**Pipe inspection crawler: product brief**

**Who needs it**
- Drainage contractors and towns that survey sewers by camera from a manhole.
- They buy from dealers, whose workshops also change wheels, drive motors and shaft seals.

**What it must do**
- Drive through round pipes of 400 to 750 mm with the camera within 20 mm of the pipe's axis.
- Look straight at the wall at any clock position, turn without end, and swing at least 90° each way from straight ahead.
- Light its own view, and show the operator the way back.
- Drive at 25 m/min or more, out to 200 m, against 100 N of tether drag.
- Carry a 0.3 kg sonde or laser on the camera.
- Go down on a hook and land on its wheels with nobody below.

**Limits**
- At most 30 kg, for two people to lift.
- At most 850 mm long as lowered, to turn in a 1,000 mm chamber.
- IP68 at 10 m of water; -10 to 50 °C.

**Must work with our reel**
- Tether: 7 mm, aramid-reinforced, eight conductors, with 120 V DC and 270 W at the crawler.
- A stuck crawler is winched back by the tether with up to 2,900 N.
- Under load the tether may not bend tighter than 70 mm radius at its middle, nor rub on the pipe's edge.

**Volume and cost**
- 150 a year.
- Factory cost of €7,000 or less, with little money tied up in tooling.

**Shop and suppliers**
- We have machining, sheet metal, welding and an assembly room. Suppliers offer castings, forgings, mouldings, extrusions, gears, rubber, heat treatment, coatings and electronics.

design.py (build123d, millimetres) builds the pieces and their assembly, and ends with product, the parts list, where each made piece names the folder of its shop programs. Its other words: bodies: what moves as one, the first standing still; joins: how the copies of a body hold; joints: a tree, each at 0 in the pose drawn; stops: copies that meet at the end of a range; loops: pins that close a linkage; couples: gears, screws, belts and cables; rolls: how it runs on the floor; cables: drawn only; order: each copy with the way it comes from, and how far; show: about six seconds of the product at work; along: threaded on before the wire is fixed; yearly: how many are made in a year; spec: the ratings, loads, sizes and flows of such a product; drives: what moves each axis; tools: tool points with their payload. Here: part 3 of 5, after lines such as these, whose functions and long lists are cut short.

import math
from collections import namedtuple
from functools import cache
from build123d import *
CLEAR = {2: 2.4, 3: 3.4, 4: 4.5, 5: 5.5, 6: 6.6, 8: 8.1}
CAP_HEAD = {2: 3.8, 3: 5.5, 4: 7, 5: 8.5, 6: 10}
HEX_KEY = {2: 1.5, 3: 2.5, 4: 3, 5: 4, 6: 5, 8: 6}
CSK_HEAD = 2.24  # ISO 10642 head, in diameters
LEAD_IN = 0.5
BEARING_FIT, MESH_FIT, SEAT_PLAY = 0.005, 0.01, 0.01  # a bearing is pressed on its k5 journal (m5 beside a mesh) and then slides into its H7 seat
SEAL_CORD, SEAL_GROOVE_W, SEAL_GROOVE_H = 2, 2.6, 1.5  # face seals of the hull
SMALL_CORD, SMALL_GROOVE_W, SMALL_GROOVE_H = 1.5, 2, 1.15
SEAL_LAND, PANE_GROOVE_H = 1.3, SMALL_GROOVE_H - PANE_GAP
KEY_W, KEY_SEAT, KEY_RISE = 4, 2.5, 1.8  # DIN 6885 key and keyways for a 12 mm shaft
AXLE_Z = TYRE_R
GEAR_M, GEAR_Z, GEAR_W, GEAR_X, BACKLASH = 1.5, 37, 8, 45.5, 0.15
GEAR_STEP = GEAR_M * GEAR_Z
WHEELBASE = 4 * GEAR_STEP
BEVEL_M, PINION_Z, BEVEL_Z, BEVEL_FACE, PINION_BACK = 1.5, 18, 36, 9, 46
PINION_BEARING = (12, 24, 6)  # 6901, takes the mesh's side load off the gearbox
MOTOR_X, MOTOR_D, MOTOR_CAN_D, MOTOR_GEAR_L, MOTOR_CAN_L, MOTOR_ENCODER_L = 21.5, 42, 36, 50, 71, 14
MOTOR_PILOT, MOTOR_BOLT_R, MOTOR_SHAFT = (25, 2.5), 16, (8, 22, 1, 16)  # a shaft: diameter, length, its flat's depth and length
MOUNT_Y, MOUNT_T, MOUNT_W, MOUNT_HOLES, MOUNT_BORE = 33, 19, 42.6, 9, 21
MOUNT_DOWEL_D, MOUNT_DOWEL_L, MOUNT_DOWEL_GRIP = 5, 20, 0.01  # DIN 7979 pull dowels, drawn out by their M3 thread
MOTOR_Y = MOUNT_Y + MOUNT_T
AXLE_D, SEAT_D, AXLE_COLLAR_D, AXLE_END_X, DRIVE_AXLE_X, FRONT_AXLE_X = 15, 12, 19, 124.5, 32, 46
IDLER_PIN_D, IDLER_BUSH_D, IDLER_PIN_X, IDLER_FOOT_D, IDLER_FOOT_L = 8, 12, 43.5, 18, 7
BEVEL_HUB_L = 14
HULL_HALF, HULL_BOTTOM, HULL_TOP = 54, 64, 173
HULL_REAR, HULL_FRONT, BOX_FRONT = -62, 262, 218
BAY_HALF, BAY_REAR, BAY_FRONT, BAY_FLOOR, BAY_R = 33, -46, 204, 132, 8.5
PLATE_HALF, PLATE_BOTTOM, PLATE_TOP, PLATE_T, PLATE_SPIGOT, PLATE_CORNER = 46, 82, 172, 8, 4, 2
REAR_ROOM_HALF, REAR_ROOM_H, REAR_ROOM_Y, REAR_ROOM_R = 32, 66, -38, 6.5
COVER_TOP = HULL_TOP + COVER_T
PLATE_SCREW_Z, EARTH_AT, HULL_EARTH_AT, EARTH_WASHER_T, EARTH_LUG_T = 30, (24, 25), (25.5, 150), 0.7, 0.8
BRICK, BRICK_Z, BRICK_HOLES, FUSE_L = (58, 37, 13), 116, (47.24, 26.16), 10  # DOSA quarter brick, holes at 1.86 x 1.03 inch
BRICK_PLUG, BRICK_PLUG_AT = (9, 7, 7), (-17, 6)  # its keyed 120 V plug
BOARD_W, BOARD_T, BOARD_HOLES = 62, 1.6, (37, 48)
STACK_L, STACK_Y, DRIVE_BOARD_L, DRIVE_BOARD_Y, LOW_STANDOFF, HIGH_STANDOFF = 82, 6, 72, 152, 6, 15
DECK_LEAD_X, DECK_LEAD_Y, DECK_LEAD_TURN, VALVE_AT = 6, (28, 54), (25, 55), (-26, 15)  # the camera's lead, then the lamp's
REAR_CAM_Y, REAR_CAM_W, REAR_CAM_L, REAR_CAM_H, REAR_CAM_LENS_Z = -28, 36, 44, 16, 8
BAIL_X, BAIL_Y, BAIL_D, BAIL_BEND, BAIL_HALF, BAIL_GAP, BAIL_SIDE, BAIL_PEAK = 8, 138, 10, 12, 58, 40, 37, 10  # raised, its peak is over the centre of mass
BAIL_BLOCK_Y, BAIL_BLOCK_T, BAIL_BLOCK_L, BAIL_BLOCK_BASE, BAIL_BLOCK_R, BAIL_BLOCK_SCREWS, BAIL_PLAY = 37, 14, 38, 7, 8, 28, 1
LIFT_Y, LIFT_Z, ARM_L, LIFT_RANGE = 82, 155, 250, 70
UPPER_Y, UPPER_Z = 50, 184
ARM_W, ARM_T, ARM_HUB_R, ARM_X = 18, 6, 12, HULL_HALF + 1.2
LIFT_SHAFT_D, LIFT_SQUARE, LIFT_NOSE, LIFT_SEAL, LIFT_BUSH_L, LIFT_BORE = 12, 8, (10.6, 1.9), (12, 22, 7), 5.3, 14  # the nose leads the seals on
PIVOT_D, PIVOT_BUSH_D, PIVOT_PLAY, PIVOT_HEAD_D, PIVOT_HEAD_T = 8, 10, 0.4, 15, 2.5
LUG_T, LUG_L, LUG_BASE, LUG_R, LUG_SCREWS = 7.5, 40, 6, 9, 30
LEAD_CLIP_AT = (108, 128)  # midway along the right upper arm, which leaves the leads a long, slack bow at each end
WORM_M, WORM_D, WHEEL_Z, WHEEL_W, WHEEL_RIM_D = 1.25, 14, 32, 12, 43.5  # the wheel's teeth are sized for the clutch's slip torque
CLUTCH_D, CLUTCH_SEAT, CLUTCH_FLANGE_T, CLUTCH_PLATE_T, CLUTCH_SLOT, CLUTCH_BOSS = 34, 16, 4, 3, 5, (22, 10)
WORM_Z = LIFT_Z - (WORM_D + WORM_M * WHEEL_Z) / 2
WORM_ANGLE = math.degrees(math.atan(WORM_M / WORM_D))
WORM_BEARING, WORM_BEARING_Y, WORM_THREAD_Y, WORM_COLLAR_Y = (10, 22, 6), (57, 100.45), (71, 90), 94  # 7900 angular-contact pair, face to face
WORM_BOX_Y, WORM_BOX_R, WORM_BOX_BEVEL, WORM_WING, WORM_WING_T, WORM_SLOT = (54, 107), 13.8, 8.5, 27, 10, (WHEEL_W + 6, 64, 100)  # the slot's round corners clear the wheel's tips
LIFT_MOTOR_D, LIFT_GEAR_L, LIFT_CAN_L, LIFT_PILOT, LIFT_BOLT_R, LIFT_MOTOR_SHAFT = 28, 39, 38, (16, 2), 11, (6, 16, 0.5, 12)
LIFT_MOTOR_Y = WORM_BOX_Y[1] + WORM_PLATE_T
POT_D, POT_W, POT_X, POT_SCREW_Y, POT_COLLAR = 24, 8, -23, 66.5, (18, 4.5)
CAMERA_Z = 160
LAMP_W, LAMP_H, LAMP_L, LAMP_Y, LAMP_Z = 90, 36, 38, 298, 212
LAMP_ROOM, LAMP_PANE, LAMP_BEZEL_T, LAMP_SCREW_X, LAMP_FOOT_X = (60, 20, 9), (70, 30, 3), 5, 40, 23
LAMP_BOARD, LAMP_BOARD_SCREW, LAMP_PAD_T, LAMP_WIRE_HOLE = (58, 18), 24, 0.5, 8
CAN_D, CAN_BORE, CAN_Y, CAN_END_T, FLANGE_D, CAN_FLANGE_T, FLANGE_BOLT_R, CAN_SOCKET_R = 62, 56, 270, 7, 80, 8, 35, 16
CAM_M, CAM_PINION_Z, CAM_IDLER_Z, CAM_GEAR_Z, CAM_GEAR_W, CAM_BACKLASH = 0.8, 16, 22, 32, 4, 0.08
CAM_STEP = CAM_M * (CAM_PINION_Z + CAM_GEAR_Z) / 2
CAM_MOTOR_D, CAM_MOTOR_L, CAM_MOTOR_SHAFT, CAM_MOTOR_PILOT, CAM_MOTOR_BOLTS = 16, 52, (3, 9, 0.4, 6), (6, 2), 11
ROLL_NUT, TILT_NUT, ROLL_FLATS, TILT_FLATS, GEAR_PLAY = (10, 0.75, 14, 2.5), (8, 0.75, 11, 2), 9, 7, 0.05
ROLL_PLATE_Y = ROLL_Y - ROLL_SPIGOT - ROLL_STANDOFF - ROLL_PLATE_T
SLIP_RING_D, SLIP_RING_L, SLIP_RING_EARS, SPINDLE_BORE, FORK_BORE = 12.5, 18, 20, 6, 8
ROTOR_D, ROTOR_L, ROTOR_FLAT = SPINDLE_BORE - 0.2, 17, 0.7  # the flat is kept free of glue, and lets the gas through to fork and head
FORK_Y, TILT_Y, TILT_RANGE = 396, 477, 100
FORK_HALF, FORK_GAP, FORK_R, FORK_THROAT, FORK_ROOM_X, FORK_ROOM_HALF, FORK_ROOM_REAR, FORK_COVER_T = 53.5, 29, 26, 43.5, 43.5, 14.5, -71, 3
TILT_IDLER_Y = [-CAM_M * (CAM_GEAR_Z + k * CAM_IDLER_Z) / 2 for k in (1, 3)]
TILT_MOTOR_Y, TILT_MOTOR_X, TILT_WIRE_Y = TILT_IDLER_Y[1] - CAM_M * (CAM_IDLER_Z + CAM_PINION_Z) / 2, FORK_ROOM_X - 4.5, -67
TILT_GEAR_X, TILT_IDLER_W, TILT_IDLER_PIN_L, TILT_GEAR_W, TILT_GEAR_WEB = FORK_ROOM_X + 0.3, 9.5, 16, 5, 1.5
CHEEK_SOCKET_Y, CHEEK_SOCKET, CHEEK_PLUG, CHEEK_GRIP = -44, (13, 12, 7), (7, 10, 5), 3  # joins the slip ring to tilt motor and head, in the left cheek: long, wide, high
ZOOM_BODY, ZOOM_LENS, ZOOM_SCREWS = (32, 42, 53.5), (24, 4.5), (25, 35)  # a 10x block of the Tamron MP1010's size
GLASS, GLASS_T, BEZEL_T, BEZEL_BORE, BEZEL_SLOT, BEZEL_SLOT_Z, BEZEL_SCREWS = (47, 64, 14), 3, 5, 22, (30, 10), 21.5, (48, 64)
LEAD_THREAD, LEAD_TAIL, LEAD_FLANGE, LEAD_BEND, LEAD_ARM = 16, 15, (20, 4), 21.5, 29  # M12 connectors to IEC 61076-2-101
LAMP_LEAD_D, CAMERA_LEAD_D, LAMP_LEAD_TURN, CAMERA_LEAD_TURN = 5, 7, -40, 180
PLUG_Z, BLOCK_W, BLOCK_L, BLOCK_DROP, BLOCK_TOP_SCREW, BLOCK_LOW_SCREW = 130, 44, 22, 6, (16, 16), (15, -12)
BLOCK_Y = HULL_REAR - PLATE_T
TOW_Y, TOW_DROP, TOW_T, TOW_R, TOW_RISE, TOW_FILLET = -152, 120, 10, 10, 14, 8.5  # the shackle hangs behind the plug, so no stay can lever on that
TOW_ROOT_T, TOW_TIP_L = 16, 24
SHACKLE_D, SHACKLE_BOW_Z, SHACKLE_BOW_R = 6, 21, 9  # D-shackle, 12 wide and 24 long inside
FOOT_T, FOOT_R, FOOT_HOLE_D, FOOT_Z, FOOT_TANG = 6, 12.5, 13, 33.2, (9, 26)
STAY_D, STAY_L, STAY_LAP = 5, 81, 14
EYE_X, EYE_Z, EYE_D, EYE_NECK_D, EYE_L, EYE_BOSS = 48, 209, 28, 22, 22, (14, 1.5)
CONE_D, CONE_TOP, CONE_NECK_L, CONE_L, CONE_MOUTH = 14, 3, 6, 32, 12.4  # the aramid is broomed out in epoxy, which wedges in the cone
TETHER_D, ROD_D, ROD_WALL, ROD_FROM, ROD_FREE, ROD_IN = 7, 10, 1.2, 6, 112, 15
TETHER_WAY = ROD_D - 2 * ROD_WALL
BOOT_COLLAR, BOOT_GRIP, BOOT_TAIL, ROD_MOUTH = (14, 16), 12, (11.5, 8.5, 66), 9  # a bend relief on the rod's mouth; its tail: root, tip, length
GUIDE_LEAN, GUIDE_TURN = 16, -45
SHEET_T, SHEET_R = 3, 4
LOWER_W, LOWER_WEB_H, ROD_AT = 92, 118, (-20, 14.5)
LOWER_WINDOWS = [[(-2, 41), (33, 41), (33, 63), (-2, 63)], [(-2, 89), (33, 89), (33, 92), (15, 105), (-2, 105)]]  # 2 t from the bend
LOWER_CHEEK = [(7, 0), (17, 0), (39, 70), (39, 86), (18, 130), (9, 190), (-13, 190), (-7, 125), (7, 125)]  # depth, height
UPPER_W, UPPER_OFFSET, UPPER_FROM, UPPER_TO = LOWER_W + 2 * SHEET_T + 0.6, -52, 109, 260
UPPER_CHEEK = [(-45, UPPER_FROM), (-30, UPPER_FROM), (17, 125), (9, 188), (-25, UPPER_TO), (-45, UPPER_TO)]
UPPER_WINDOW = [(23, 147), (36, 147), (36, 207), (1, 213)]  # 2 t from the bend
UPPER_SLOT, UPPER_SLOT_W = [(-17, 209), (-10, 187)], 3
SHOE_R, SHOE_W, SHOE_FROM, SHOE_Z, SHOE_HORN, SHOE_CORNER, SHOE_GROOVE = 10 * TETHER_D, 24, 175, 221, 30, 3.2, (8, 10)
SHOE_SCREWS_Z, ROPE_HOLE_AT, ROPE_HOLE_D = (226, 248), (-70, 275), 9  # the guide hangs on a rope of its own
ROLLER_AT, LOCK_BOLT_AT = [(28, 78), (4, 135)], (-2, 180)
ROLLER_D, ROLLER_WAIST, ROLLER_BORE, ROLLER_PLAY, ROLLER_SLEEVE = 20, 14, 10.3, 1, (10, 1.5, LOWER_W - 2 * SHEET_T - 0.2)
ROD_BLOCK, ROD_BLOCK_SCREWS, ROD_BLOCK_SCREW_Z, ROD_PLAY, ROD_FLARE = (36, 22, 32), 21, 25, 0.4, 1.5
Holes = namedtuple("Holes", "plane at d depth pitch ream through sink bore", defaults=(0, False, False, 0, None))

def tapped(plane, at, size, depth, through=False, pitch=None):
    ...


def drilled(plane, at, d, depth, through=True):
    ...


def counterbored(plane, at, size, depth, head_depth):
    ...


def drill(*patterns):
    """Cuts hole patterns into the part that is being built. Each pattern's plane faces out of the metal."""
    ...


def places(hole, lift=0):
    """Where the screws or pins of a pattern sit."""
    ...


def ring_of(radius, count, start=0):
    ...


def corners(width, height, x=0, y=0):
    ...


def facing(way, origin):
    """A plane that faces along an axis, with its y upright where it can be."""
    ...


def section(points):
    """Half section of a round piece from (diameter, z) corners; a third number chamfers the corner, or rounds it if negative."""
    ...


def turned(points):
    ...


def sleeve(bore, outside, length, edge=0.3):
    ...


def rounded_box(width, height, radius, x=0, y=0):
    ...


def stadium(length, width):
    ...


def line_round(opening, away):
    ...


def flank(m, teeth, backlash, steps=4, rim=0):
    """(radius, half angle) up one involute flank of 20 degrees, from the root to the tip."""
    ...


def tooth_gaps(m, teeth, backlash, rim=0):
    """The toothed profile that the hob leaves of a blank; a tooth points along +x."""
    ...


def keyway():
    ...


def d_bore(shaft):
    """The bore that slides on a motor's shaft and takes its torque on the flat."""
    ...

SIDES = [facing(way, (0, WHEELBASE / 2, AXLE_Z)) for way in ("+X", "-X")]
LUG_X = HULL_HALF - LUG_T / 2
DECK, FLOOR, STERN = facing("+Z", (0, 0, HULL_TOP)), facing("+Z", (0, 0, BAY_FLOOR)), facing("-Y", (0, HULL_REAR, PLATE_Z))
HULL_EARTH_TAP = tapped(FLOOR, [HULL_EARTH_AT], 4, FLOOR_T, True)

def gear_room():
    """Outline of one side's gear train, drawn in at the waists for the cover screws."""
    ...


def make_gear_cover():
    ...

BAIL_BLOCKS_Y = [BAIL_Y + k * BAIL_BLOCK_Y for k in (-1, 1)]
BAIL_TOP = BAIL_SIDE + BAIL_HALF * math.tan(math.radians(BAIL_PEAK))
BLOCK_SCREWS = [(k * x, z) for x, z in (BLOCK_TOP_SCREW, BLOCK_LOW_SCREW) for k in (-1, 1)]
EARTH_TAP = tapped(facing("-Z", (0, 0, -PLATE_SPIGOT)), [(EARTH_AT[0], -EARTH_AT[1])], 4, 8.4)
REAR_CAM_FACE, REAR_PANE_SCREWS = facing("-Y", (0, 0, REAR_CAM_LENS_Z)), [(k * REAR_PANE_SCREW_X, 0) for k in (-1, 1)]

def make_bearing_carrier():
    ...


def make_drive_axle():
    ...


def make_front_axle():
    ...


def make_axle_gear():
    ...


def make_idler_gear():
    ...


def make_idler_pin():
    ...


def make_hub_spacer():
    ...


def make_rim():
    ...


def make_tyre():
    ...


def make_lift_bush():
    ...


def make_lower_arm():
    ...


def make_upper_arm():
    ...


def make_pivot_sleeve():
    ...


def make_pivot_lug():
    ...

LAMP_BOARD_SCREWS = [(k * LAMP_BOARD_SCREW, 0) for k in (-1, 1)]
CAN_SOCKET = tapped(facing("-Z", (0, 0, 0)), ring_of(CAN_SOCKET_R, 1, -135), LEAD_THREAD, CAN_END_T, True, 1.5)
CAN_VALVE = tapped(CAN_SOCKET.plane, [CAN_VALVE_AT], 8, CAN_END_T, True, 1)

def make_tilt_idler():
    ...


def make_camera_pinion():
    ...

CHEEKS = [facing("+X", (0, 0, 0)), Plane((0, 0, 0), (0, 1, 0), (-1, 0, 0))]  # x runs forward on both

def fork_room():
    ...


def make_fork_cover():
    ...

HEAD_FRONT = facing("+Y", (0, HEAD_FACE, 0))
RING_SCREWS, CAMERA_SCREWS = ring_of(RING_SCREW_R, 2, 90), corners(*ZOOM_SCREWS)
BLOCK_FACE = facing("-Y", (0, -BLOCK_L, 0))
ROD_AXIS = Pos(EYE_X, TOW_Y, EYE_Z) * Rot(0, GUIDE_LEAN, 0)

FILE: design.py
TOW_AT = ROD_AXIS * Pos(0, 0, -TOW_DROP)  # the shackle's pin lies square to the rod, so a pull up the rod or along the pipe only stretches the bridle
BLOCK_AT = Pos(0, BLOCK_Y, PLUG_Z)
TOW_LUG = BLOCK_AT.inverse() * TOW_AT
TOW_REACH = BLOCK_Y - BLOCK_L - TOW_Y + TOW_R
BLOCK_HOLES = [counterbored(BLOCK_FACE, BLOCK_SCREWS, 5, BLOCK_L, 9.5), tapped(BLOCK_FACE, [(0, 0)], 20, BLOCK_L, True, 1.5)]
TOW_HOLE = drilled(Plane(TOW_LUG * facing("+X", (TOW_T / 2, 0, 0)).location), [(0, 0)], SHACKLE_D + 1, TOW_T)


def tow_corners(thick):
    """The lug's section, as it stands on the block's face."""
    points = [(TOW_LUG * Pos(k * thick / 2, 0, z)).position for k, z in ((-1, -TOW_R), (1, -TOW_R), (1, TOW_RISE), (-1, TOW_RISE))]
    return [(p.X, p.Z) for p in points]


def tow_lug(thick):
    with BuildSketch(BLOCK_FACE) as outline:
        Polygon(*tow_corners(thick), align=None)
        fillet(outline.vertices(), 2)
    return outline.sketch


def block_outline():
    """A U round the socket, with a web down to the lug."""
    half, lug = BLOCK_W / 2, tow_corners(TOW_ROOT_T)
    with BuildSketch(BLOCK_FACE) as outline:
        with Locations((0, -BLOCK_DROP)):
            Circle(half)
            Rectangle(BLOCK_W, half + BLOCK_DROP, align=(Align.CENTER, Align.MIN))
        Polygon(*lug[:3], (half, -BLOCK_DROP), lug[3], align=None)
        for points, radius in (([lug[3], (half, -BLOCK_DROP)], TOW_FILLET), (lug[:3], 2), ([(half, half), (-half, half)], 3)):
            fillet([outline.vertices().sort_by_distance(p)[0] for p in points], radius)
    return outline.sketch


def make_connector_block():
    with BuildPart() as block:
        extrude(block_outline(), BLOCK_L, dir=(0, 1, 0))
        extrude(tow_lug(TOW_ROOT_T), TOW_REACH - TOW_TIP_L, dir=(0, -1, 0))
        extrude(tow_lug(TOW_T), TOW_REACH, dir=(0, -1, 0))
        drill(*BLOCK_HOLES, TOW_HOLE)
    return block.part


FOOT_MOUTHS = [Holes(face, [(0, 0)], FOOT_HOLE_D, FOOT_T, through=True, sink=FOOT_HOLE_D + 3) for face in (Plane.XY.offset(FOOT_T), facing("-Z", (0, 0, 0)))]


def foot_outline():
    width, length = FOOT_TANG
    turn = math.atan2(length, width / 2) - math.acos(FOOT_R / math.hypot(length, width / 2))
    x, y = FOOT_R * math.cos(turn), FOOT_R * math.sin(turn)
    with BuildSketch() as outline:
        with BuildLine():
            Polyline((x, y), (width / 2, length), (-width / 2, length), (-x, y))
            ThreePointArc((-x, y), (0, -FOOT_R), (x, y))
        make_face()
        fillet(outline.vertices().group_by(Axis.Y)[-1], 2)
    return outline.sketch


def make_bridle_foot():
    with BuildPart() as foot:  # a link that hangs in the shackle's bow; a stay laps each face
        extrude(foot_outline(), FOOT_T)
        drill(*FOOT_MOUTHS)
    return foot.part


STAY_DROP, STAY_SPREAD = TOW_DROP - FOOT_Z - FOOT_TANG[1] + STAY_LAP, (FOOT_T + STAY_D) / 2
STAY_LEAN = math.degrees(math.asin((EYE_NECK_D + STAY_D) / 2 / math.hypot(STAY_DROP, STAY_SPREAD)) - math.atan2(STAY_SPREAD, STAY_DROP))


def make_bridle_stay():
    with BuildPart() as stay:
        Cylinder(STAY_D / 2, STAY_L, align=(Align.CENTER, Align.CENTER, Align.MIN))
    return stay.part


EYE_NECK = STAY_D / 2 + 0.05
EYE_END = EYE_L / 2 + EYE_BOSS[1]
EYE = [(0, -EYE_END), (EYE_BOSS[0], -EYE_END, LEAD_IN), (EYE_BOSS[0], -EYE_L / 2), (EYE_D, -EYE_L / 2, -4), (EYE_D, -EYE_NECK), (EYE_NECK_D, -EYE_NECK), (EYE_NECK_D, EYE_NECK),
       (EYE_D, EYE_NECK), (EYE_D, EYE_L / 2, -4), (EYE_BOSS[0], EYE_L / 2), (EYE_BOSS[0], EYE_END, LEAD_IN), (0, EYE_END)]
EYE_TOP = Plane((0, EYE_D / 2, 0), (1, 0, 0), (0, 1, 0))
EYE_WAY = Holes(EYE_TOP, [(0, 0)], TETHER_WAY, EYE_D, through=True, bore=(ROD_D + 0.1, EYE_D / 2 - ROD_FROM))
EYE_SOCKET = Holes(facing("-Y", (0, -EYE_D / 2, 0)), [(0, 0)], CONE_D + 0.1, EYE_D / 2 + CONE_TOP, through=True)


def make_tether_eye():
    with BuildPart() as eye:  # the tether's pull presses the cone on the floor of its socket
        revolve(section(EYE), Axis.Z)
        drill(EYE_WAY, EYE_SOCKET)
    return eye.part


CONE_THROAT = CONE_TOP - CONE_NECK_L
CONE_END = CONE_THROAT - CONE_L
CONE = [(CONE_MOUTH, CONE_END), (CONE_D, CONE_END, 0.2), (CONE_D, CONE_TOP, 0.3), (TETHER_WAY, CONE_TOP, 0.3), (TETHER_WAY, CONE_THROAT)]


def make_tether_cone():
    return turned(CONE)


ROD_L = ROD_FREE + ROD_IN - ROD_FROM
ROD_END = Holes(Plane.XY.offset(ROD_L), [(0, 0)], TETHER_WAY, 1, through=True, sink=ROD_MOUTH)


def make_guide_rod():
    with BuildPart() as rod:
        with BuildSketch():
            Circle(ROD_D / 2)
            Circle(ROD_D / 2 - ROD_WALL, mode=Mode.SUBTRACT)
        extrude(amount=ROD_L)
        drill(ROD_END)
    return rod.part


ROD_Y, BOOT_FROM, BOOT_WAY = ROD_AT[1] - SHEET_T, ROD_IN - BOOT_GRIP, BOOT_TAIL[0] + ROD_PLAY
BOOT_END = BOOT_FROM + BOOT_COLLAR[1] + BOOT_TAIL[2]
ROD_BLOCK_WAY = Holes(facing("-Z", (0, ROD_Y, 0)), [(0, 0)], BOOT_WAY, ROD_BLOCK[2], through=True, bore=(BOOT_COLLAR[0] + ROD_PLAY, BOOT_FROM + BOOT_COLLAR[1]))
ROD_BLOCK_MOUTH = Holes(Plane.XY.offset(ROD_BLOCK[2]), [(0, ROD_Y)], BOOT_WAY, ROD_FLARE + 1, through=True, sink=BOOT_WAY + 2 * ROD_FLARE)
ROD_BLOCK_AT = [(k * ROD_BLOCK_SCREWS / 2, ROD_BLOCK_SCREW_Z) for k in (-1, 1)]
ROD_BLOCK_TAPS = tapped(facing("-Y", (0, 0, 0)), ROD_BLOCK_AT, 4, 10.5)


def rod_block_outline():
    return rounded_box(*ROD_BLOCK[:2], 2, y=ROD_BLOCK[1] / 2)

def rod_block_slot():
    return Pos(0, ROD_Y + (ROD_BLOCK[1] - TETHER_WAY) / 2) * Rot(0, 0, 90) * stadium(ROD_BLOCK[1], TETHER_WAY)


def make_rod_block():
    with BuildPart() as block:  # it only sits on the bend relief's collar; lifted off, it lets the tether run through, or out by its slot
        extrude(rod_block_outline(), ROD_BLOCK[2])
        extrude(rod_block_slot(), ROD_BLOCK[2], mode=Mode.SUBTRACT)
        drill(ROD_BLOCK_WAY, ROD_BLOCK_MOUTH, ROD_BLOCK_TAPS)
    return block.part


FOLD = SHEET_T + SHEET_R


def cheek_outline(points, web_y, holes):
    """A guide cheek in its own plane (depth, height), up to where its bend begins."""
    with BuildSketch() as outline:
        Polygon(*points, align=None)
        fillet([v for v in outline.vertices() if abs(v.X - web_y - FOLD) > 0.01 or v.Y == max(z for _, z in points) and web_y == 0], 5)
        with Locations(*holes):
            Circle(CLEAR[6] / 2, mode=Mode.SUBTRACT)
    return outline.sketch


def lower_cheek():
    return cheek_outline(LOWER_CHEEK, 0, [*ROLLER_AT, LOCK_BOLT_AT])


def upper_cheek():
    return cheek_outline(UPPER_CHEEK, UPPER_OFFSET, [ROLLER_AT[1], LOCK_BOLT_AT])


def lower_windows():
    with BuildSketch() as windows:
        for points in LOWER_WINDOWS:
            Polygon(*points, align=None)
        fillet(windows.vertices(), 1.5)
        with Locations(*[(ROD_AT[0] + x, z) for x, z in ROD_BLOCK_AT]):
            Circle(CLEAR[4] / 2)
    return windows.sketch


def upper_windows():
    with BuildSketch() as windows:
        Polygon(*UPPER_WINDOW, align=None)
        fillet(windows.vertices(), 5)
        SlotCenterPoint((Vector(UPPER_SLOT[0]) + Vector(UPPER_SLOT[1])) / 2, UPPER_SLOT[0], UPPER_SLOT_W)
        with Locations(*[(ROD_AT[0], z) for z in SHOE_SCREWS_Z]):
            Circle(CLEAR[4] / 2)
    return windows.sketch


def channel(width, web_y, bottom, top, cheek, windows):
    """A folded guide section: the web with its two bends, and a cheek on each."""
    with BuildPart() as frame:
        with BuildSketch(Plane.XY.offset(bottom)):
            with Locations((0, web_y + 2 * FOLD)):
                RectangleRounded(width, 4 * FOLD, FOLD)
                RectangleRounded(width - 2 * SHEET_T, 4 * FOLD - 2 * SHEET_T, SHEET_R, mode=Mode.SUBTRACT)
            with Locations((0, web_y + FOLD)):
                Rectangle(width, 4 * FOLD, align=(Align.CENTER, Align.MIN), mode=Mode.SUBTRACT)
        extrude(amount=top - bottom)
        for x in (-width / 2, width / 2 - SHEET_T):
            extrude(Plane.YZ.offset(x) * cheek, SHEET_T, dir=(1, 0, 0))
        extrude(Plane.XZ.offset(-web_y) * windows, SHEET_T, dir=(0, 1, 0), mode=Mode.SUBTRACT)
    return frame.part


def make_lower_guide_frame():
    return channel(LOWER_W, 0, 0, LOWER_WEB_H, lower_cheek(), lower_windows())


def make_upper_guide_frame():
    return channel(UPPER_W, UPPER_OFFSET, UPPER_FROM, UPPER_TO, upper_cheek(), upper_windows())


SHOE_Y, SHOE_BACK, SHOE_TIP = ROD_AT[1] - SHOE_R, UPPER_OFFSET + SHEET_T, UPPER_OFFSET - SHOE_HORN
SHOE_FLOOR_R = SHOE_R - TETHER_D / 2
SHOE_RIM_R, SHOE_GROOVE_R = SHOE_FLOOR_R + SHOE_GROOVE[1], SHOE_FLOOR_R + SHOE_GROOVE[0] / 2
SHOE_SIDE = Plane(Rot(0, 0, 45) * Pos(-SHOE_Y, -SHOE_Z, -SHOE_W / 2))  # the guide's depth and height; the shoe's own origin is the centre of its bend, whose middle is on +y
SHOE_TAPS = tapped(Plane(SHOE_SIDE.location * facing("-X", (SHOE_BACK, 0, SHOE_W / 2)).location), [(-z, 0) for z in SHOE_SCREWS_Z], 4, 10.5)
ROPE_HOLE = drilled(SHOE_SIDE.offset(SHOE_W), [ROPE_HOLE_AT], ROPE_HOLE_D, SHOE_W)


def shoe_outline():
    front, top, horn = SHOE_Y + SHOE_RIM_R, SHOE_Z + SHOE_RIM_R, UPPER_TO + SHOE_CORNER
    with BuildSketch() as outline:
        with BuildLine():
            Polyline((SHOE_Y, top), (SHOE_TIP, top), (SHOE_TIP, horn), (SHOE_BACK, horn), (SHOE_BACK, SHOE_FROM), (front, SHOE_FROM), (front, SHOE_Z))
            CenterArc((SHOE_Y, SHOE_Z), SHOE_RIM_R, 0, 90)
        make_face()
        fillet([v for v in outline.vertices() if abs(v.X - SHOE_TIP) < 0.01 or abs(v.Y - SHOE_FROM) < 0.01], 5)
        fillet(outline.vertices().sort_by_distance((SHOE_BACK, horn))[0], SHOE_CORNER)
    return SHOE_SIDE * outline.sketch


def make_guide_shoe():
    width, depth = SHOE_GROOVE
    with BuildPart() as shoe:
        extrude(shoe_outline(), SHOE_W, dir=(0, 0, 1))
        with BuildLine(SHOE_SIDE.offset(SHOE_W / 2)) as way:
            Line((SHOE_Y + SHOE_GROOVE_R, SHOE_FROM), (SHOE_Y + SHOE_GROOVE_R, SHOE_Z))
            CenterArc((SHOE_Y, SHOE_Z), SHOE_GROOVE_R, 0, 90)
            Line((SHOE_Y, SHOE_Z + SHOE_GROOVE_R), (SHOE_TIP, SHOE_Z + SHOE_GROOVE_R))
        with BuildSketch(Plane(SHOE_SIDE.location * facing("-Y", (SHOE_Y + SHOE_GROOVE_R + depth / 2, SHOE_FROM, SHOE_W / 2)).location)):
            SlotCenterToCenter(depth, width)
        sweep(path=way.line, mode=Mode.SUBTRACT)
        drill(ROPE_HOLE, SHOE_TAPS)
    return shoe.part


ROLLER_HALF = (LOWER_W - 2 * SHEET_T - ROLLER_PLAY) / 2
ROLLER = [(ROLLER_BORE, -ROLLER_HALF), (ROLLER_D, -ROLLER_HALF, 1), (ROLLER_D, ROD_AT[0] - 10), (ROLLER_WAIST, ROD_AT[0] - 3), (ROLLER_WAIST, ROD_AT[0] + 3),
          (ROLLER_D, ROD_AT[0] + 10), (ROLLER_D, ROLLER_HALF, 1), (ROLLER_BORE, ROLLER_HALF)]


def make_guide_roller():
    return turned(ROLLER)


def make_roller_sleeve():
    d, wall, length = ROLLER_SLEEVE
    with BuildPart() as tube:  # the bolt clamps the cheeks on it, so the roller stays free
        with BuildSketch():
            Circle(d / 2)
            Circle(d / 2 - wall, mode=Mode.SUBTRACT)
        extrude(amount=length / 2, both=True)
    return tube.part


# ================================================================ bought parts
def socketed(profile, top, key, deep):
    with BuildPart() as screw:
        revolve(section(profile), Axis.Z)
        with BuildSketch(Plane.XY.offset(top)):
            RegularPolygon(key / 2, 6, major_radius=False)
        extrude(amount=-deep, mode=Mode.SUBTRACT)
    return screw.part


def shank(d, length):
    return [(d, -length, 0.1 * d), (0, -length)]


@cache
def cap_screw(d, length):
    return socketed([(0, d), (CAP_HEAD[d], d, 0.1 * d), (CAP_HEAD[d], 0), (d, 0), *shank(d, length)], d, HEX_KEY[d], 0.55 * d)


@cache
def flat_screw(d, length):
    return socketed([(0, 0), (CSK_HEAD * d, 0), (d, (1 - CSK_HEAD) * d / 2), *shank(d, length)], 0, 0.62 * d, 0.44 * d)


@cache
def button_screw(d, length):
    head, high = 1.9 * d, 0.55 * d
    return socketed([(0, high), (head, high, -0.8 * high), (head, 0), (d, 0), *shank(d, length)], high, 0.64 * d, 0.6 * high)


@cache
def set_screw(d, length):
    return socketed([(0, 0), (d, 0), *shank(d, length)], 0, d / 2, 0.4 * length)


@cache
def lock_nut(d):
    flats, body, high = {6: (10, 5.2, 7)}[d]
    with BuildPart() as nut:
        with BuildSketch():
            RegularPolygon(flats / 2, 6, major_radius=False)
        extrude(amount=body)
        revolve(section([(0, 0), (0.94 * flats, 0), (0.94 * flats, high, -1), (0, high)]), Axis.Z)
        Hole(d / 2)
    return nut.part


def make_wing_nut():
    span, high, boss, thread_l = 30, 15.6, 12, 7.8
    with BuildPart() as nut:
        with BuildSketch(Plane.XZ) as wings:
            Polygon((-4, 2.8), (4, 2.8), (span / 2 + 1, high - 4), (span / 2 - 4, high + 1), (3, thread_l), (-3, thread_l), (4 - span / 2, high + 1), (-span / 2 - 1, high - 4), align=None)
            fillet([v for v in wings.vertices() if abs(v.X) > boss / 2], 2.4)
        extrude(amount=1.2, both=True)
        revolve(section([(0, 0), (boss, 0), (0.8 * boss, thread_l), (0, thread_l)]), Axis.Z)
        Hole(3)
    return nut.part


def round_nut(d, pitch, outside, high):
    with BuildPart() as nut:
        revolve(section([(d, 0, 0.2 * pitch), (outside, 0), (outside, high, 0.3), (d, high, 0.2 * pitch)]), Axis.Z)
        with Locations((0, 0, high)):
            Box(outside + 1, 0.6 * high, 0.8 * high, mode=Mode.SUBTRACT)  # slots for a peg spanner
    return nut.part


def disc_spring(bore, outside, thick, high):
    edge = -0.12 * thick
    return turned([(outside, 0, edge), (outside, thick, edge), (bore, high, edge), (bore, high - thick, edge)])


def in_series(count, fitted):
    """Where the discs of a stack stand, turned to each other by turns; the last has its small end up, for the nut."""
    return [Pos(0, 0, k * fitted) if (count - k) % 2 else Pos(0, 0, (k + 1) * fitted) * Rot(180, 0, 0) for k in range(count)]


def washer(bore, outside, thick):
    return turned([p[:2] for p in sleeve(bore, outside, thick)])


def make_serrated_washer():
    with BuildPart() as ring:  # as squeezed: its teeth cut through to bare metal
        with BuildSketch():
            Circle(4)
            Circle(2.15, mode=Mode.SUBTRACT)
            with PolarLocations(4, 11):
                Rectangle(1.8, 0.4, mode=Mode.SUBTRACT)
        extrude(amount=EARTH_WASHER_T)
    return ring.part


def make_mount_dowel():
    return turned([(0, 0), (MOUNT_DOWEL_D, 0, 0.6), (MOUNT_DOWEL_D, MOUNT_DOWEL_L, 0.3), (3, MOUNT_DOWEL_L), (3, MOUNT_DOWEL_L - 6), (0, MOUNT_DOWEL_L - 7)])


P_CLIP_D, P_CLIP_W, P_CLIP_T, P_CLIP_LINER, P_CLIP_SCREW_X, P_CLIP_END, P_CLIP_WIDE = 12, 12, 0.8, 1.5, 13.5, 19.5, 14.4
P_CLIP_AXIS, P_CLIP_LEGS = P_CLIP_D / 2 + P_CLIP_LINER + P_CLIP_T, 2 * P_CLIP_T + 0.2


def make_lead_clip():
    """The lower leg lies on z = 0, the leads run along y, and the screw is at +x."""
    loop_r, bend_r, upper = P_CLIP_AXIS - P_CLIP_T / 2, 1.5 + P_CLIP_T / 2, P_CLIP_LEGS - P_CLIP_T / 2
    fall = math.degrees(math.asin((P_CLIP_AXIS - upper - bend_r) / (loop_r + bend_r)))
    bend_x = (loop_r + bend_r) * math.cos(math.radians(fall))
    with BuildPart() as band:
        with BuildLine(Plane.XZ) as path:
            Line((P_CLIP_END, P_CLIP_T / 2), (0, P_CLIP_T / 2))
            CenterArc((0, P_CLIP_AXIS), loop_r, -90, -270 - fall)
            CenterArc((bend_x, upper + bend_r), bend_r, 180 - fall, 90 + fall)
            Line((bend_x, upper), (P_CLIP_END, upper))
        with BuildSketch(Plane((P_CLIP_END, 0, P_CLIP_T / 2), (0, 1, 0), (-1, 0, 0))):
            Rectangle(P_CLIP_W, P_CLIP_T)
        sweep(path=path.line)
        with Locations((P_CLIP_SCREW_X, 0)):
            Cylinder(2.65, 10, mode=Mode.SUBTRACT)
        fillet(band.edges().filter_by(Axis.Z).group_by(Axis.X)[-1], 0.4 * P_CLIP_W)
    return band.part


def make_lead_clip_liner():
    with BuildPart() as liner:
        with BuildSketch(Plane.YZ) as lips:  # a channel that grips the band's edges
            with Locations((0, (P_CLIP_T + P_CLIP_LINER - 0.8) / 2)):
                Rectangle(P_CLIP_WIDE, P_CLIP_T + P_CLIP_LINER + 0.8)
            with Locations((0, P_CLIP_T / 2)):
                Rectangle(P_CLIP_W + 0.1, P_CLIP_T + 0.1, mode=Mode.SUBTRACT)
            with Locations((0, -0.5)):
                Rectangle(P_CLIP_W - 4, 1.2, mode=Mode.SUBTRACT)
        extrude(amount=5.9)
        revolve(lips.sketch, Axis((0, 0, P_CLIP_AXIS), (0, 1, 0)), 289)
        split(bisect_by=Plane.XY)
    return liner.part


@cache
def dowel(d, length):
    return turned([(0, 0), (d, 0, 0.4), (d, length, 0.4), (0, length)])


@cache
def key(length):
    with BuildPart() as piece:
        extrude(stadium(length, KEY_W), KEY_W)
    return piece.part


@cache
def inner_ring(bore, outside, width):
    return turned([(bore, 0, 0.3), (bore + 0.32 * (outside - bore), 0), (bore + 0.32 * (outside - bore), width), (bore, width, 0.3)])


@cache
def outer_ring(bore, outside, width):
    shield, land = bore + 0.35 * (outside - bore), bore + 0.7 * (outside - bore)
    return turned([(shield, 0.3), (land, 0.3), (land, 0), (outside, 0, 0.3), (outside, width, 0.3), (land, width), (land, width - 0.3), (shield, width - 0.3)])


def thrust_rings(bore, outside, width):
    """An angular-contact bearing, parted along the cone that its balls bear on; the inner ring's thick face lies on z = 0."""
    wide, narrow = bore + 0.65 * (outside - bore), bore + 0.35 * (outside - bore)
    return (turned([(bore, 0, 0.3), (wide, 0), (narrow, width), (bore, width, 0.3)]),
            turned([(wide + 0.02, 0), (outside, 0, 0.3), (outside, width, 0.3), (narrow + 0.02, width)]))


@cache
def lip_seal(d, outside, width):
    """A pressure seal: its case reaches down behind a short, thick lip. The air side lies on z = 0; the lip is drawn as it sits on the shaft."""
    case = [(0.93, 0), (1, 0.1), (1, 0.9), (0.93, 1), (0.76, 1), (0.72, 0.95), (0.72, 0.28)]
    lip = [(0.34, 0.28), (0.3, 0.4), (0.36, 0.58), (0.3, 0.7), (0.2, 0.7), (0, 0.5), (0.1, 0.28), (0.12, 0)]
    return turned([(d + a * (outside - d), b * width) for a, b in case] + [(d + 2 * a * width, b * width) for a, b in lip])


@cache
def o_ring(bore, cord):
    with BuildPart() as ring:
        Torus((bore + cord) / 2, cord / 2)
    return ring.part


def laid_o_ring(opening, groove_w, cord):
    """An O-ring as it lies in the groove round an opening."""
    line = line_round(opening, SEAL_LAND + groove_w / 2)
    with BuildPart() as ring:
        with BuildSketch(Plane(line @ 0, z_dir=line % 0)):
            Circle(cord / 2)
        sweep(path=line)
    return ring.part


@cache
def circlip(groove_d, band, thick):
    """band: the ring's width, outward on a shaft, negative in a bore."""
    with BuildPart() as clip:
        with BuildSketch():
            Circle(max(groove_d, groove_d + 2 * band) / 2)
            Circle(min(groove_d, groove_d + 2 * band) / 2, mode=Mode.SUBTRACT)
            with Locations(*[(k * 1.6 * abs(band), -math.sqrt((groove_d / 2 + 0.8 * band) ** 2 - (1.6 * band) ** 2)) for k in (-1, 1)]):
                Circle(0.75 * abs(band))
                Circle(0.35 * abs(band), mode=Mode.SUBTRACT)
            Rectangle(1.2 * abs(band), groove_d, align=(Align.CENTER, Align.MAX), mode=Mode.SUBTRACT)
        extrude(amount=thick)
    return clip.part


@cache
def standoff(length):
    with BuildPart() as post:
        with BuildSketch():
            RegularPolygon(2.75, 6, major_radius=False)
        extrude(amount=length)
        Cylinder(1.5, 6, align=(Align.CENTER, Align.CENTER, Align.MAX))
        with Locations((0, 0, length)):
            Hole(1.5, min(length - 0.5, 7))
    return post.part


def make_pivot_bush():
    return turned([(PIVOT_D, 1), (15, 1), (15, 0), (PIVOT_BUSH_D, 0), (PIVOT_BUSH_D, -4.5, 0.4), (PIVOT_D, -4.5)])


def make_fill_valve():
    with BuildPart() as valve:
        revolve(section([(0, -7), (8, -7, LEAD_IN), (8, 3), (9.5, 3), (9.5, 9, -2), (0, 9)]), Axis.Z)
        with BuildSketch():
            RegularPolygon(5.5, 6, major_radius=False)
        extrude(amount=3)
    return valve.part


def gearmotor(d, gear_l, can_d, can_l, encoder_l, boss, shaft, holes, size):
    """The gearbox's face lies on z = 0 and the motor runs down."""
    end, bore = -gear_l - can_l, shaft[0] + 0.2
    encoder = [(0.9 * can_d, end), (0.9 * can_d, end - encoder_l, 0.5)] if encoder_l else []
    with BuildPart() as motor:
        revolve(section([(0, -4), (bore, -4), (bore, boss[1]), boss, (boss[0], 0), (d, 0, 0.4), (d, -gear_l, 0.4), (can_d, -gear_l), (can_d, end, 0.5), *encoder,
                         (0, end - encoder_l)]), Axis.Z)
        with Locations((0, 0, end - encoder_l - 1.5)):
            Box(0.4 * can_d, 0.15 * can_d + 1, 3)  # plug
        with Locations(*holes):
            Cylinder(size / 2, 4 * size + 1, mode=Mode.SUBTRACT)
    return motor.part


def motor_shaft(d, length, flat, flat_l):
    with BuildPart() as shaft:
        revolve(section([(0, -4), (d, -4), (d, length, 0.3), (0, length)]), Axis.Z)
        with Locations((0, d / 2 - flat, length)):
            Box(d, d, flat_l, align=(Align.CENTER, Align.MIN, Align.MAX), mode=Mode.SUBTRACT)
    return shaft.part


def make_drive_motor():
    return gearmotor(MOTOR_D, MOTOR_GEAR_L, MOTOR_CAN_D, MOTOR_CAN_L, MOTOR_ENCODER_L, MOTOR_PILOT, MOTOR_SHAFT, ring_of(MOTOR_BOLT_R, 4, 45), 4)


def make_lift_motor():
    return gearmotor(LIFT_MOTOR_D, LIFT_GEAR_L, LIFT_MOTOR_D - 1, LIFT_CAN_L, 0, LIFT_PILOT, LIFT_MOTOR_SHAFT, ring_of(LIFT_BOLT_R, 4, 45), 3)


def make_camera_motor():
    return gearmotor(CAM_MOTOR_D, 20, CAM_MOTOR_D - 1, CAM_MOTOR_L - 29, 6, CAM_MOTOR_PILOT, CAM_MOTOR_SHAFT, ring_of(CAM_MOTOR_BOLTS / 2, 2), 2)


def bevel_gear(teeth, mate, bore, hub, front=None):
    """A straight bevel gear with its apex at the origin and its hub toward +z; a tooth points along +x."""
    cone, slant = math.atan2(teeth, mate), BEVEL_M * math.hypot(teeth, mate) / 2
    toe, virtual = 1 - BEVEL_FACE / slant, teeth / math.cos(cone)
    heel = lambda rise, across=0: Vector(slant * math.sin(cone) + rise * math.cos(cone), across, slant * math.cos(cone) - rise * math.sin(cone))
    side = [heel(r * math.cos(a) - BEVEL_M * virtual / 2, r * math.sin(a)) for r, a in flank(BEVEL_M, virtual, 0.25)]
    root, foot = heel(-1.25 * BEVEL_M), heel(-2.2 * BEVEL_M)
    sunk = heel(-1.7 * BEVEL_M, side[0].Y)
    flip = lambda p: Vector(p.X, -p.Y, p.Z)

    def outline(k):
        up, down = [p * k for p in side], [flip(p) * k for p in side[::-1]]
        return Wire([Edge.make_spline(up), Edge.make_line(up[-1], down[0]), Edge.make_spline(down), *Wire.make_polygon([down[-1], flip(sunk) * k, sunk * k, up[0]], False).edges()])

    tooth = Solid.make_loft([outline(toe), outline(1)], True)
    root_in, root_out, face = root * (toe - 0.01), root * 1.01, foot * (toe - 0.01)
    with BuildPart() as gear:
        revolve(section([(0, front or face.Z), (2 * face.X - 1, front or face.Z), (2 * root_in.X, root_in.Z), (2 * root_out.X, root_out.Z),
                         (2.02 * foot.X, 1.01 * foot.Z), (hub[0][0], 1.01 * foot.Z), *hub, (0, hub[-1][1])]), Axis.Z)
        with PolarLocations(0, teeth):
            add(tooth)
        extrude(bore, hub[-1][1], mode=Mode.SUBTRACT)
    return gear.part


def make_bevel_wheel():
    back = GEAR_X - MOTOR_X
    return bevel_gear(BEVEL_Z, PINION_Z, keyway() + Face(Wire.make_circle(SEAT_D / 2)), [(30, back, 0.4)], back - BEVEL_HUB_L)


def make_bevel_pinion():
    journal = PINION_BEARING[0] + MESH_FIT
    return bevel_gear(PINION_Z, BEVEL_Z, d_bore(MOTOR_SHAFT), [(15, MOUNT_Y), (journal, MOUNT_Y), (journal, PINION_BACK, 0.4)])


WHEEL_TWIST = math.degrees(WHEEL_W * math.tan(math.radians(WORM_ANGLE)) / (WORM_M * WHEEL_Z / 2))


def make_worm_wheel():
    """Bought with its teeth hobbed to the worm's shape, so that they bear along lines; the hollow of their flanks is left out"""
    with BuildPart() as wheel:
        teeth = tooth_gaps(WORM_M, WHEEL_Z, 0.2, WHEEL_RIM_D / 2).rotate(Axis.Z, -WHEEL_TWIST / 2)
        add(Solid.extrude_linear_with_rotation(teeth, (0, 0, 0), (0, 0, WHEEL_W), WHEEL_TWIST))
        with Locations((0, 0, WHEEL_W / 2)):
            Torus(LIFT_Z - WORM_Z, WORM_D / 2 - WORM_M, mode=Mode.SUBTRACT)  # the throat
        Hole((CLUTCH_SEAT + GEAR_PLAY) / 2)
    return wheel.part


POT_FOOT_T = 3


def make_potentiometer():
    """Hollow-shaft case on its foot; the origin is on the lift axis, which is x."""
    drop = LIFT_Z - BAY_FLOOR - WORM_WING_T
    with BuildPart() as case:
        with BuildSketch(Plane.YZ):
            Circle(POT_D / 2)
            Circle(8.1, mode=Mode.SUBTRACT)
            with Locations((POT_SCREW_Y - LIFT_Y - 3.5, -drop)):
                Rectangle(22, POT_FOOT_T, align=(Align.MIN, Align.MIN))
        extrude(amount=POT_W / 2, both=True)
        drill(drilled(Plane.XY.offset(POT_FOOT_T - drop), [(0, POT_SCREW_Y - LIFT_Y)], CLEAR[3], POT_FOOT_T))
    return case.part


POT_SET = tapped(Plane((0, POT_COLLAR[0] / 2, POT_W + 0.2 + POT_COLLAR[1] / 2), (1, 0, 0), (0, 1, 0)), [(0, 0)], 3, 4, True)


def make_potentiometer_rotor():
    (collar_d, collar_l), neck = POT_COLLAR, POT_W + 0.2
    with BuildPart() as rotor:
        revolve(section([(LIFT_SHAFT_D, 0, 0.3), (16, 0), (16, neck), (collar_d, neck), (collar_d, neck + collar_l), (LIFT_SHAFT_D, neck + collar_l, 0.3)]), Axis.Z)
        drill(POT_SET)
    return rotor.part


def make_lamp_window():
    with BuildPart() as pane:
        extrude(stadium(*LAMP_PANE[:2]), LAMP_PANE[2])
    return pane.part


def make_camera_window():
    with BuildPart() as pane:
        extrude(rounded_box(*GLASS), GLASS_T)
    return pane.part


def make_lamp_pad():
    with BuildPart() as pad:
        extrude(stadium(*LAMP_BOARD), LAMP_PAD_T)
        Hole(LAMP_WIRE_HOLE / 2)
        with Locations(*LAMP_BOARD_SCREWS):
            Hole(CLEAR[2] / 2)
    return pad.part


def make_lead_socket():
    flange_d, face = LEAD_FLANGE
    return turned([(0, -LEAD_TAIL), (LEAD_THREAD, -LEAD_TAIL, 0.8), (LEAD_THREAD, 0), (flange_d, 0), (flange_d, face, LEAD_IN), (12, face), (12, face - 9), (8.4, face - 9), (8.4, face - 1), (0, face - 1)])


def make_lead_plug():
    """As it sits in its socket; the cable leaves along +x."""
    ring_d, face = LEAD_FLANGE
    with BuildPart() as plug:
        revolve(section([(0, face), (8.7, face), (8.7, face - 8.5), (12, face - 8.5, LEAD_IN), (12, face), (ring_d, face, LEAD_IN), (ring_d, face + 5.5, LEAD_IN), (ring_d - 1, face + 6),
                         (ring_d - 1, LEAD_BEND + 9.5, -3), (0, LEAD_BEND + 9.5)]), Axis.Z)
        with Locations(facing("+X", (0, 0, LEAD_BEND))):
            add(turned([(0, 0), (15, 0), (15, LEAD_ARM, -3), (0, LEAD_ARM)]))
    return plug.part


SHACKLE_EYE = (2 * SHACKLE_D, SHACKLE_D + 0.4)
SHACKLE_HALF = SHACKLE_BOW_R + SHACKLE_EYE[1] / 2


def make_shackle():
    (eye_d, eye_w), left, right = SHACKLE_EYE, (-SHACKLE_BOW_R, SHACKLE_BOW_Z), (SHACKLE_BOW_R, SHACKLE_BOW_Z)
    with BuildPart() as shackle:
        with BuildLine(Plane.XZ) as bow:
            Line((-SHACKLE_BOW_R, 4), left)
            RadiusArc(left, right, SHACKLE_BOW_R)
            Line(right, (SHACKLE_BOW_R, 4))
        with BuildSketch(Plane.XY.offset(4)):
            with Locations((-SHACKLE_BOW_R, 0)):
                Circle(SHACKLE_D / 2)
        sweep(path=bow.line)
        for x, bore in ((-SHACKLE_BOW_R, SHACKLE_D + 0.2), (SHACKLE_BOW_R, SHACKLE_D)):
            with Locations(facing("+X", (x, 0, 0))):
                add(turned([(bore, -eye_w / 2), (eye_d, -eye_w / 2, -2.2), (eye_d, eye_w / 2, -2.2), (bore, eye_w / 2)]))
    return shackle.part


def make_shackle_pin():
    with BuildPart() as pin:
        revolve(section([(0, -SHACKLE_HALF - 3), (9, -SHACKLE_HALF - 3, 0.8), (9, -SHACKLE_HALF), (SHACKLE_D, -SHACKLE_HALF), (SHACKLE_D, SHACKLE_HALF, LEAD_IN), (0, SHACKLE_HALF)]), Axis.Z)
        with BuildSketch(Plane.YZ):
            with Locations((0, -SHACKLE_HALF - 7)):
                Circle(5.5)
                Circle(1.75, mode=Mode.SUBTRACT)
        extrude(amount=1.5, both=True)
    return pin.part


def make_tether_potting():
    return turned([(TETHER_D, CONE_END), (CONE_MOUTH - 0.04, CONE_END), (TETHER_WAY - 0.04, CONE_THROAT), (TETHER_D, CONE_THROAT)])


def make_converter():
    with BuildPart() as brick:
        extrude(rounded_box(*BRICK[:2], 3), BRICK[2])
        with Locations((BRICK_PLUG_AT[0], BRICK[1] / 2, BRICK_PLUG_AT[1])):
            Box(*BRICK_PLUG, align=(Align.CENTER, Align.MIN, Align.CENTER))
        drill(drilled(Plane.XY.offset(BRICK[2]), corners(*BRICK_HOLES), CLEAR[3], BRICK[2]))
    return brick.part


def make_earth_terminal():
    with BuildPart() as terminal:
        with BuildSketch():
            Circle(4)
            Rectangle(9, 3.6, align=(Align.MIN, Align.CENTER))
            Circle(2.15, mode=Mode.SUBTRACT)
        extrude(amount=EARTH_LUG_T)
        with BuildSketch(Plane.YZ.offset(6)):
            with Locations((0, 1.9)):
                Circle(1.8)
        extrude(amount=7)
    return terminal.part


def make_slip_ring():
    with BuildPart() as capsule:
        extrude(stadium(SLIP_RING_EARS + 5, SLIP_RING_D), -2)
        Cylinder(SLIP_RING_D / 2, SLIP_RING_L, align=(Align.CENTER, Align.CENTER, Align.MAX))
        Cylinder(SPINDLE_BORE / 2 + 0.15, 12, mode=Mode.SUBTRACT)
        drill(drilled(Plane.XY, ring_of(SLIP_RING_EARS / 2, 2), CLEAR[2], 2))
    return capsule.part


def make_slip_ring_rotor():
    with BuildPart() as rotor:
        revolve(section([(0, 0), (ROTOR_D, 0), (ROTOR_D, ROTOR_L, 0.3), (0, ROTOR_L)]), Axis.Z)
        with Locations((ROTOR_D / 2 - ROTOR_FLAT, 0, 0)):
            Box(ROTOR_D, ROTOR_D, ROTOR_L, align=(Align.MIN, Align.CENTER, Align.MIN), mode=Mode.SUBTRACT)
    return rotor.part


def make_cheek_socket():
    """Its leads enter at x = 0, and its plug from +x."""
    length, _, high = CHEEK_SOCKET
    with BuildPart() as shell:
        Box(*CHEEK_SOCKET, align=(Align.MIN, Align.CENTER, Align.MIN))
        with Locations((length, 0, high / 2)):
            Box(CHEEK_PLUG[0], *[size + 0.1 for size in CHEEK_PLUG[1:]], align=(Align.MAX, Align.CENTER, Align.CENTER), mode=Mode.SUBTRACT)
    return shell.part


def make_cheek_plug():
    """As it sits in its socket."""
    length, wide, high = CHEEK_SOCKET
    with BuildPart() as plug:
        with Locations((length, 0, high / 2)):
            Box(*CHEEK_PLUG, align=(Align.MAX, Align.CENTER, Align.CENTER))
            Box(CHEEK_GRIP, wide, CHEEK_PLUG[2], align=(Align.MIN, Align.CENTER, Align.CENTER))
    return plug.part


def make_bend_relief():
    (collar_d, collar_l), (root_d, tip_d, tail_l), way = BOOT_COLLAR, BOOT_TAIL, TETHER_D + 0.1
    return turned([(ROD_D + 0.05, 0), (collar_d, 0, LEAD_IN), (collar_d, collar_l, LEAD_IN), (root_d, collar_l), (tip_d, collar_l + tail_l), (way, collar_l + tail_l),
                   (way, BOOT_GRIP), (ROD_D + 0.05, BOOT_GRIP)])


def make_zoom_camera():
    with BuildPart() as camera:
        extrude(rounded_box(*ZOOM_BODY[:2], 3), -ZOOM_BODY[2])
        revolve(section([(0, 0), (ZOOM_LENS[0], 0), ZOOM_LENS, (ZOOM_LENS[0] - 5, ZOOM_LENS[1]), (ZOOM_LENS[0] - 8, ZOOM_LENS[1] - 1), (0, ZOOM_LENS[1] - 1)]), Axis.Z)
        with Locations(*CAMERA_SCREWS):
            Cylinder(1, 11, mode=Mode.SUBTRACT)
    return camera.part


def make_rear_camera():
    with BuildPart() as camera:
        Box(17, 9, 8, align=(Align.CENTER, Align.MIN, Align.CENTER))
        with BuildSketch(Plane.XZ):
            with GridLocations(6.5, 0, 3, 1):  # the lens between two lamps
                Circle(2)
        extrude(amount=3)
    return camera.part


SOCKET_COLLAR, SOCKET_L, PLUG_NUT, PLUG_BODY, PLUG_BOOT = 4, 16, (34, 20), (22, 35), (12, 46)


def make_tether_socket():
    with BuildPart() as socket:
        revolve(section([(0, -14), (20, -14, 1), (20, 0), (24, 0), (24, SOCKET_L, 0.8), (16, SOCKET_L), (16, 6), (0, 6)]), Axis.Z)
        with BuildSketch():
            RegularPolygon(13.5, 6, major_radius=False)
        extrude(amount=SOCKET_COLLAR)
        with Locations((0, 0, 6)):
            with PolarLocations(5, 8):
                Cylinder(0.75, 3, align=(Align.CENTER, Align.CENTER, Align.MIN))
    return socket.part


def make_tether_plug():
    (nut_d, nut_end), (body_d, body_end), (boot_d, boot_end) = PLUG_NUT, PLUG_BODY, PLUG_BOOT
    with BuildPart() as plug:
        revolve(section([(0, 9), (15.8, 9), (15.8, SOCKET_L), (24, SOCKET_L), (24, SOCKET_COLLAR + 1), (nut_d, SOCKET_COLLAR + 1, 1), (nut_d, nut_end, 2), (body_d + 4, nut_end), (body_d + 4, nut_end + 3, 1),
                         (body_d, nut_end + 3), (body_d, body_end, 2), (boot_d + 3, body_end), (boot_d, boot_end, 1), (0, boot_end)]), Axis.Z)
    return plug.part


# ================================================================ where things stand
def at(way, x, y, z):
    return facing(way, (x, y, z)).location


def up(z, turn=0):
    return Pos(0, 0, z) * Rot(0, 0, turn)


def seated(hole):
    """Where the heads of a pattern's screws bear."""
    return places(hole, -hole.bore[1] if hole.bore else 0)


FLIP = Rot(180, 0, 0)
BOTH = (("+X", 1), ("-X", -1))  # right, then left
AXLES = [at(way, 0, y, AXLE_Z) for way, _ in BOTH for y in (0, WHEELBASE)]  # rear, then front
IDLERS = [at(way, 0, k * GEAR_STEP, AXLE_Z) for way, _ in BOTH for k in (1, 2, 3)]
GEAR_COVERS = [side.location * up(HULL_HALF) for side in SIDES]
MOTORS = [at("-Y", k * MOTOR_X, MOTOR_Y, AXLE_Z) for _, k in BOTH]
PINIONS = [at("+Y", k * MOTOR_X, 0, AXLE_Z) * up(0, 180 / PINION_Z) for _, k in BOTH]
LID_AT, PLATE_AT = Pos(0, 0, HULL_TOP), STERN.location
REAR_CAM_AT, BRICK_AT = Pos(0, REAR_CAM_Y, COVER_TOP), at("-Y", 0, REAR_ROOM_Y, BRICK_Z)
REAR_PANE_AT = REAR_CAM_AT * REAR_CAM_FACE.location

PLATE_STUD, HULL_STUD = PLATE_AT * places(EARTH_TAP)[0], places(HULL_EARTH_TAP)[0]
EARTH_LUGS = [PLATE_STUD * up(EARTH_WASHER_T, 142), PLATE_STUD * up(EARTH_WASHER_T + EARTH_LUG_T, 102), HULL_STUD * up(EARTH_WASHER_T, -90)]
BAIL_REACH = BAIL_TOP - BAIL_BEND * (1 / math.cos(math.radians(BAIL_PEAK)) - 1)
BAIL_REST = math.degrees(math.asin((BAIL_BLOCK_R - BAIL_D / 2) / BAIL_REACH))  # its peak lies on the top cover
BAIL_AT = Pos(BAIL_X, BAIL_Y, COVER_TOP + BAIL_BLOCK_R) * Rot(0, -BAIL_REST, 0) * Rot(0, 0, 90)
BAIL_BLOCKS = [at("-Y", BAIL_X, y + BAIL_BLOCK_T / 2, COVER_TOP) for y in BAIL_BLOCKS_Y]
POWER_Z = BAY_FLOOR + LOW_STANDOFF
CONTROL_Z, DRIVE_Z = POWER_Z + BOARD_T + HIGH_STANDOFF, BAY_FLOOR + HIGH_STANDOFF
LIFT_AT, WORM_AT, WORM_BOX_AT = at("+X", 0, LIFT_Y, LIFT_Z), at("+Y", 0, LIFT_Y, WORM_Z), Pos(0, LIFT_Y, WORM_Z)
LIFT_MOTOR_AT = at("-Y", 0, LIFT_MOTOR_Y, WORM_Z)
WORM_BEARINGS = [at("-Y", 0, WORM_BEARING_Y[0] + WORM_BEARING[2], WORM_Z), at("+Y", 0, WORM_BEARING_Y[1], WORM_Z)]
LIFT_ENDS = [at(way, 0, LIFT_Y, LIFT_Z) for way, _ in BOTH]
LEAD_CLIPS = [Plane((ARM_X, UPPER_Y + y, UPPER_Z + P_CLIP_SCREW_X), (0, 0, -1), (-1, 0, 0)).location for y in LEAD_CLIP_AT]
PIVOTS = [at(way, 0, y, z) for y, z in ((LIFT_Y + ARM_L, LIFT_Z), (UPPER_Y + ARM_L, UPPER_Z), (UPPER_Y, UPPER_Z)) for way, _ in BOTH]
LUGS = [at("+X", k * LUG_X - LUG_T / 2, UPPER_Y, HULL_TOP) for _, k in BOTH]
LAMP_AT, ROLL_AXIS, CAMERA_AT = at("+Y", 0, LAMP_Y, LAMP_Z), at("+Y", 0, 0, CAMERA_Z), Pos(0, TILT_Y, CAMERA_Z)
ROLL_MOTOR_AT, ROLL_PLATE_AT = ROLL_AXIS * Pos(0, -CAM_STEP, ROLL_PLATE_Y), ROLL_AXIS * up(ROLL_PLATE_Y)
TILT_ENDS = [CAMERA_AT * cheek.location for cheek in CHEEKS]
TILT_MOTOR_AT, FACE_AT = TILT_ENDS[0] * Pos(TILT_MOTOR_Y, 0, TILT_MOTOR_X) * Rot(0, 0, 90), CAMERA_AT * HEAD_FRONT.location
TILT_PINION_AT, TILT_IDLERS = TILT_MOTOR_AT * up(0, 180 / CAM_PINION_Z), [TILT_ENDS[0] * Pos(y, 0, TILT_GEAR_X) for y in TILT_IDLER_Y]
CHEEK_AT, CAN_VALVE_SEAT = TILT_ENDS[1] * Pos(CHEEK_SOCKET_Y, 0, FORK_ROOM_X), ROLL_AXIS * up(CAN_Y) * places(CAN_VALVE)[0]
DECK_SOCKETS = [Pos(DECK_LEAD_X, y, COVER_TOP) * Rot(0, 0, turn) for y, turn in zip(DECK_LEAD_Y, DECK_LEAD_TURN)]
LAMP_SOCKETS = [at("-Y", 0, LAMP_Y, LAMP_Z) * Rot(0, 0, LAMP_LEAD_TURN), DECK_SOCKETS[1]]
CAMERA_SOCKETS = [at("-Y", -CAN_SOCKET.at[0][0], CAN_Y, CAMERA_Z - CAN_SOCKET.at[0][1]) * Rot(0, 0, CAMERA_LEAD_TURN), DECK_SOCKETS[0]]
LOOP_Y = HULL_REAR + PLATE_SPIGOT + 2.5  # the service loops lie between rear plate and converter
POT_ROTOR_AT, PLUG_AT, FUSE_AT = LIFT_ENDS[1] * up(-POT_X - POT_W / 2), at("-Y", 0, BLOCK_Y - BLOCK_L, PLUG_Z), Pos(BRICK_PLUG_AT[0] + 2, LOOP_Y, BRICK_Z - 4)
EYE_AT = ROD_AXIS * at("-Y", 0, 0, 0)
GUIDE = ROD_AXIS * Rot(0, 0, GUIDE_TURN) * Pos(-ROD_AT[0], -ROD_AT[1], ROD_FREE)
SHOE_AT = GUIDE * at("+X", ROD_AT[0] - SHOE_W / 2, 0, 0) * SHOE_SIDE.location.inverse()
ROLLERS = [GUIDE * at("+X", 0, y, z) for y, z in ROLLER_AT]
LOCK_BOLTS = [GUIDE * at(way, 0, *LOCK_BOLT_AT) for way, _ in BOTH]
SQUEEZED, SMALL_SQUEEZED = SEAL_GROOVE_H / 2, SMALL_GROOVE_H / 2

if __name__ == "__main__":
    gear_cover, carrier, drive_axle, front_axle, axle_gear = make_gear_cover(), make_bearing_carrier(), make_drive_axle(), make_front_axle(), make_axle_gear()
    idler, idler_pin, hub, rim, tyre = make_idler_gear(), make_idler_pin(), make_hub_spacer(), make_rim(), make_tyre()
    drive_motor, drive_shaft, bevel_wheel, bevel_pinion = make_drive_motor(), motor_shaft(*MOTOR_SHAFT), make_bevel_wheel(), make_bevel_pinion()
    idler_bush, side_ring = turned(sleeve(IDLER_PIN_D, IDLER_BUSH_D, GEAR_W)), laid_o_ring(gear_room(), SEAL_GROOVE_W, SEAL_CORD)
    lift_bush, lower_arm, upper_arm, lug, pivot_sleeve, pivot_bush = make_lift_bush(), make_lower_arm(), make_upper_arm(), make_pivot_lug(), make_pivot_sleeve(), make_pivot_bush()
    camera_motor, camera_shaft, camera_pinion = make_camera_motor(), motor_shaft(*CAM_MOTOR_SHAFT), make_camera_pinion()
    fork_cover, fork_ring, tilt_idler, roller = make_fork_cover(), laid_o_ring(fork_room(), SMALL_GROOVE_W, SMALL_CORD), make_tilt_idler(), make_guide_roller()
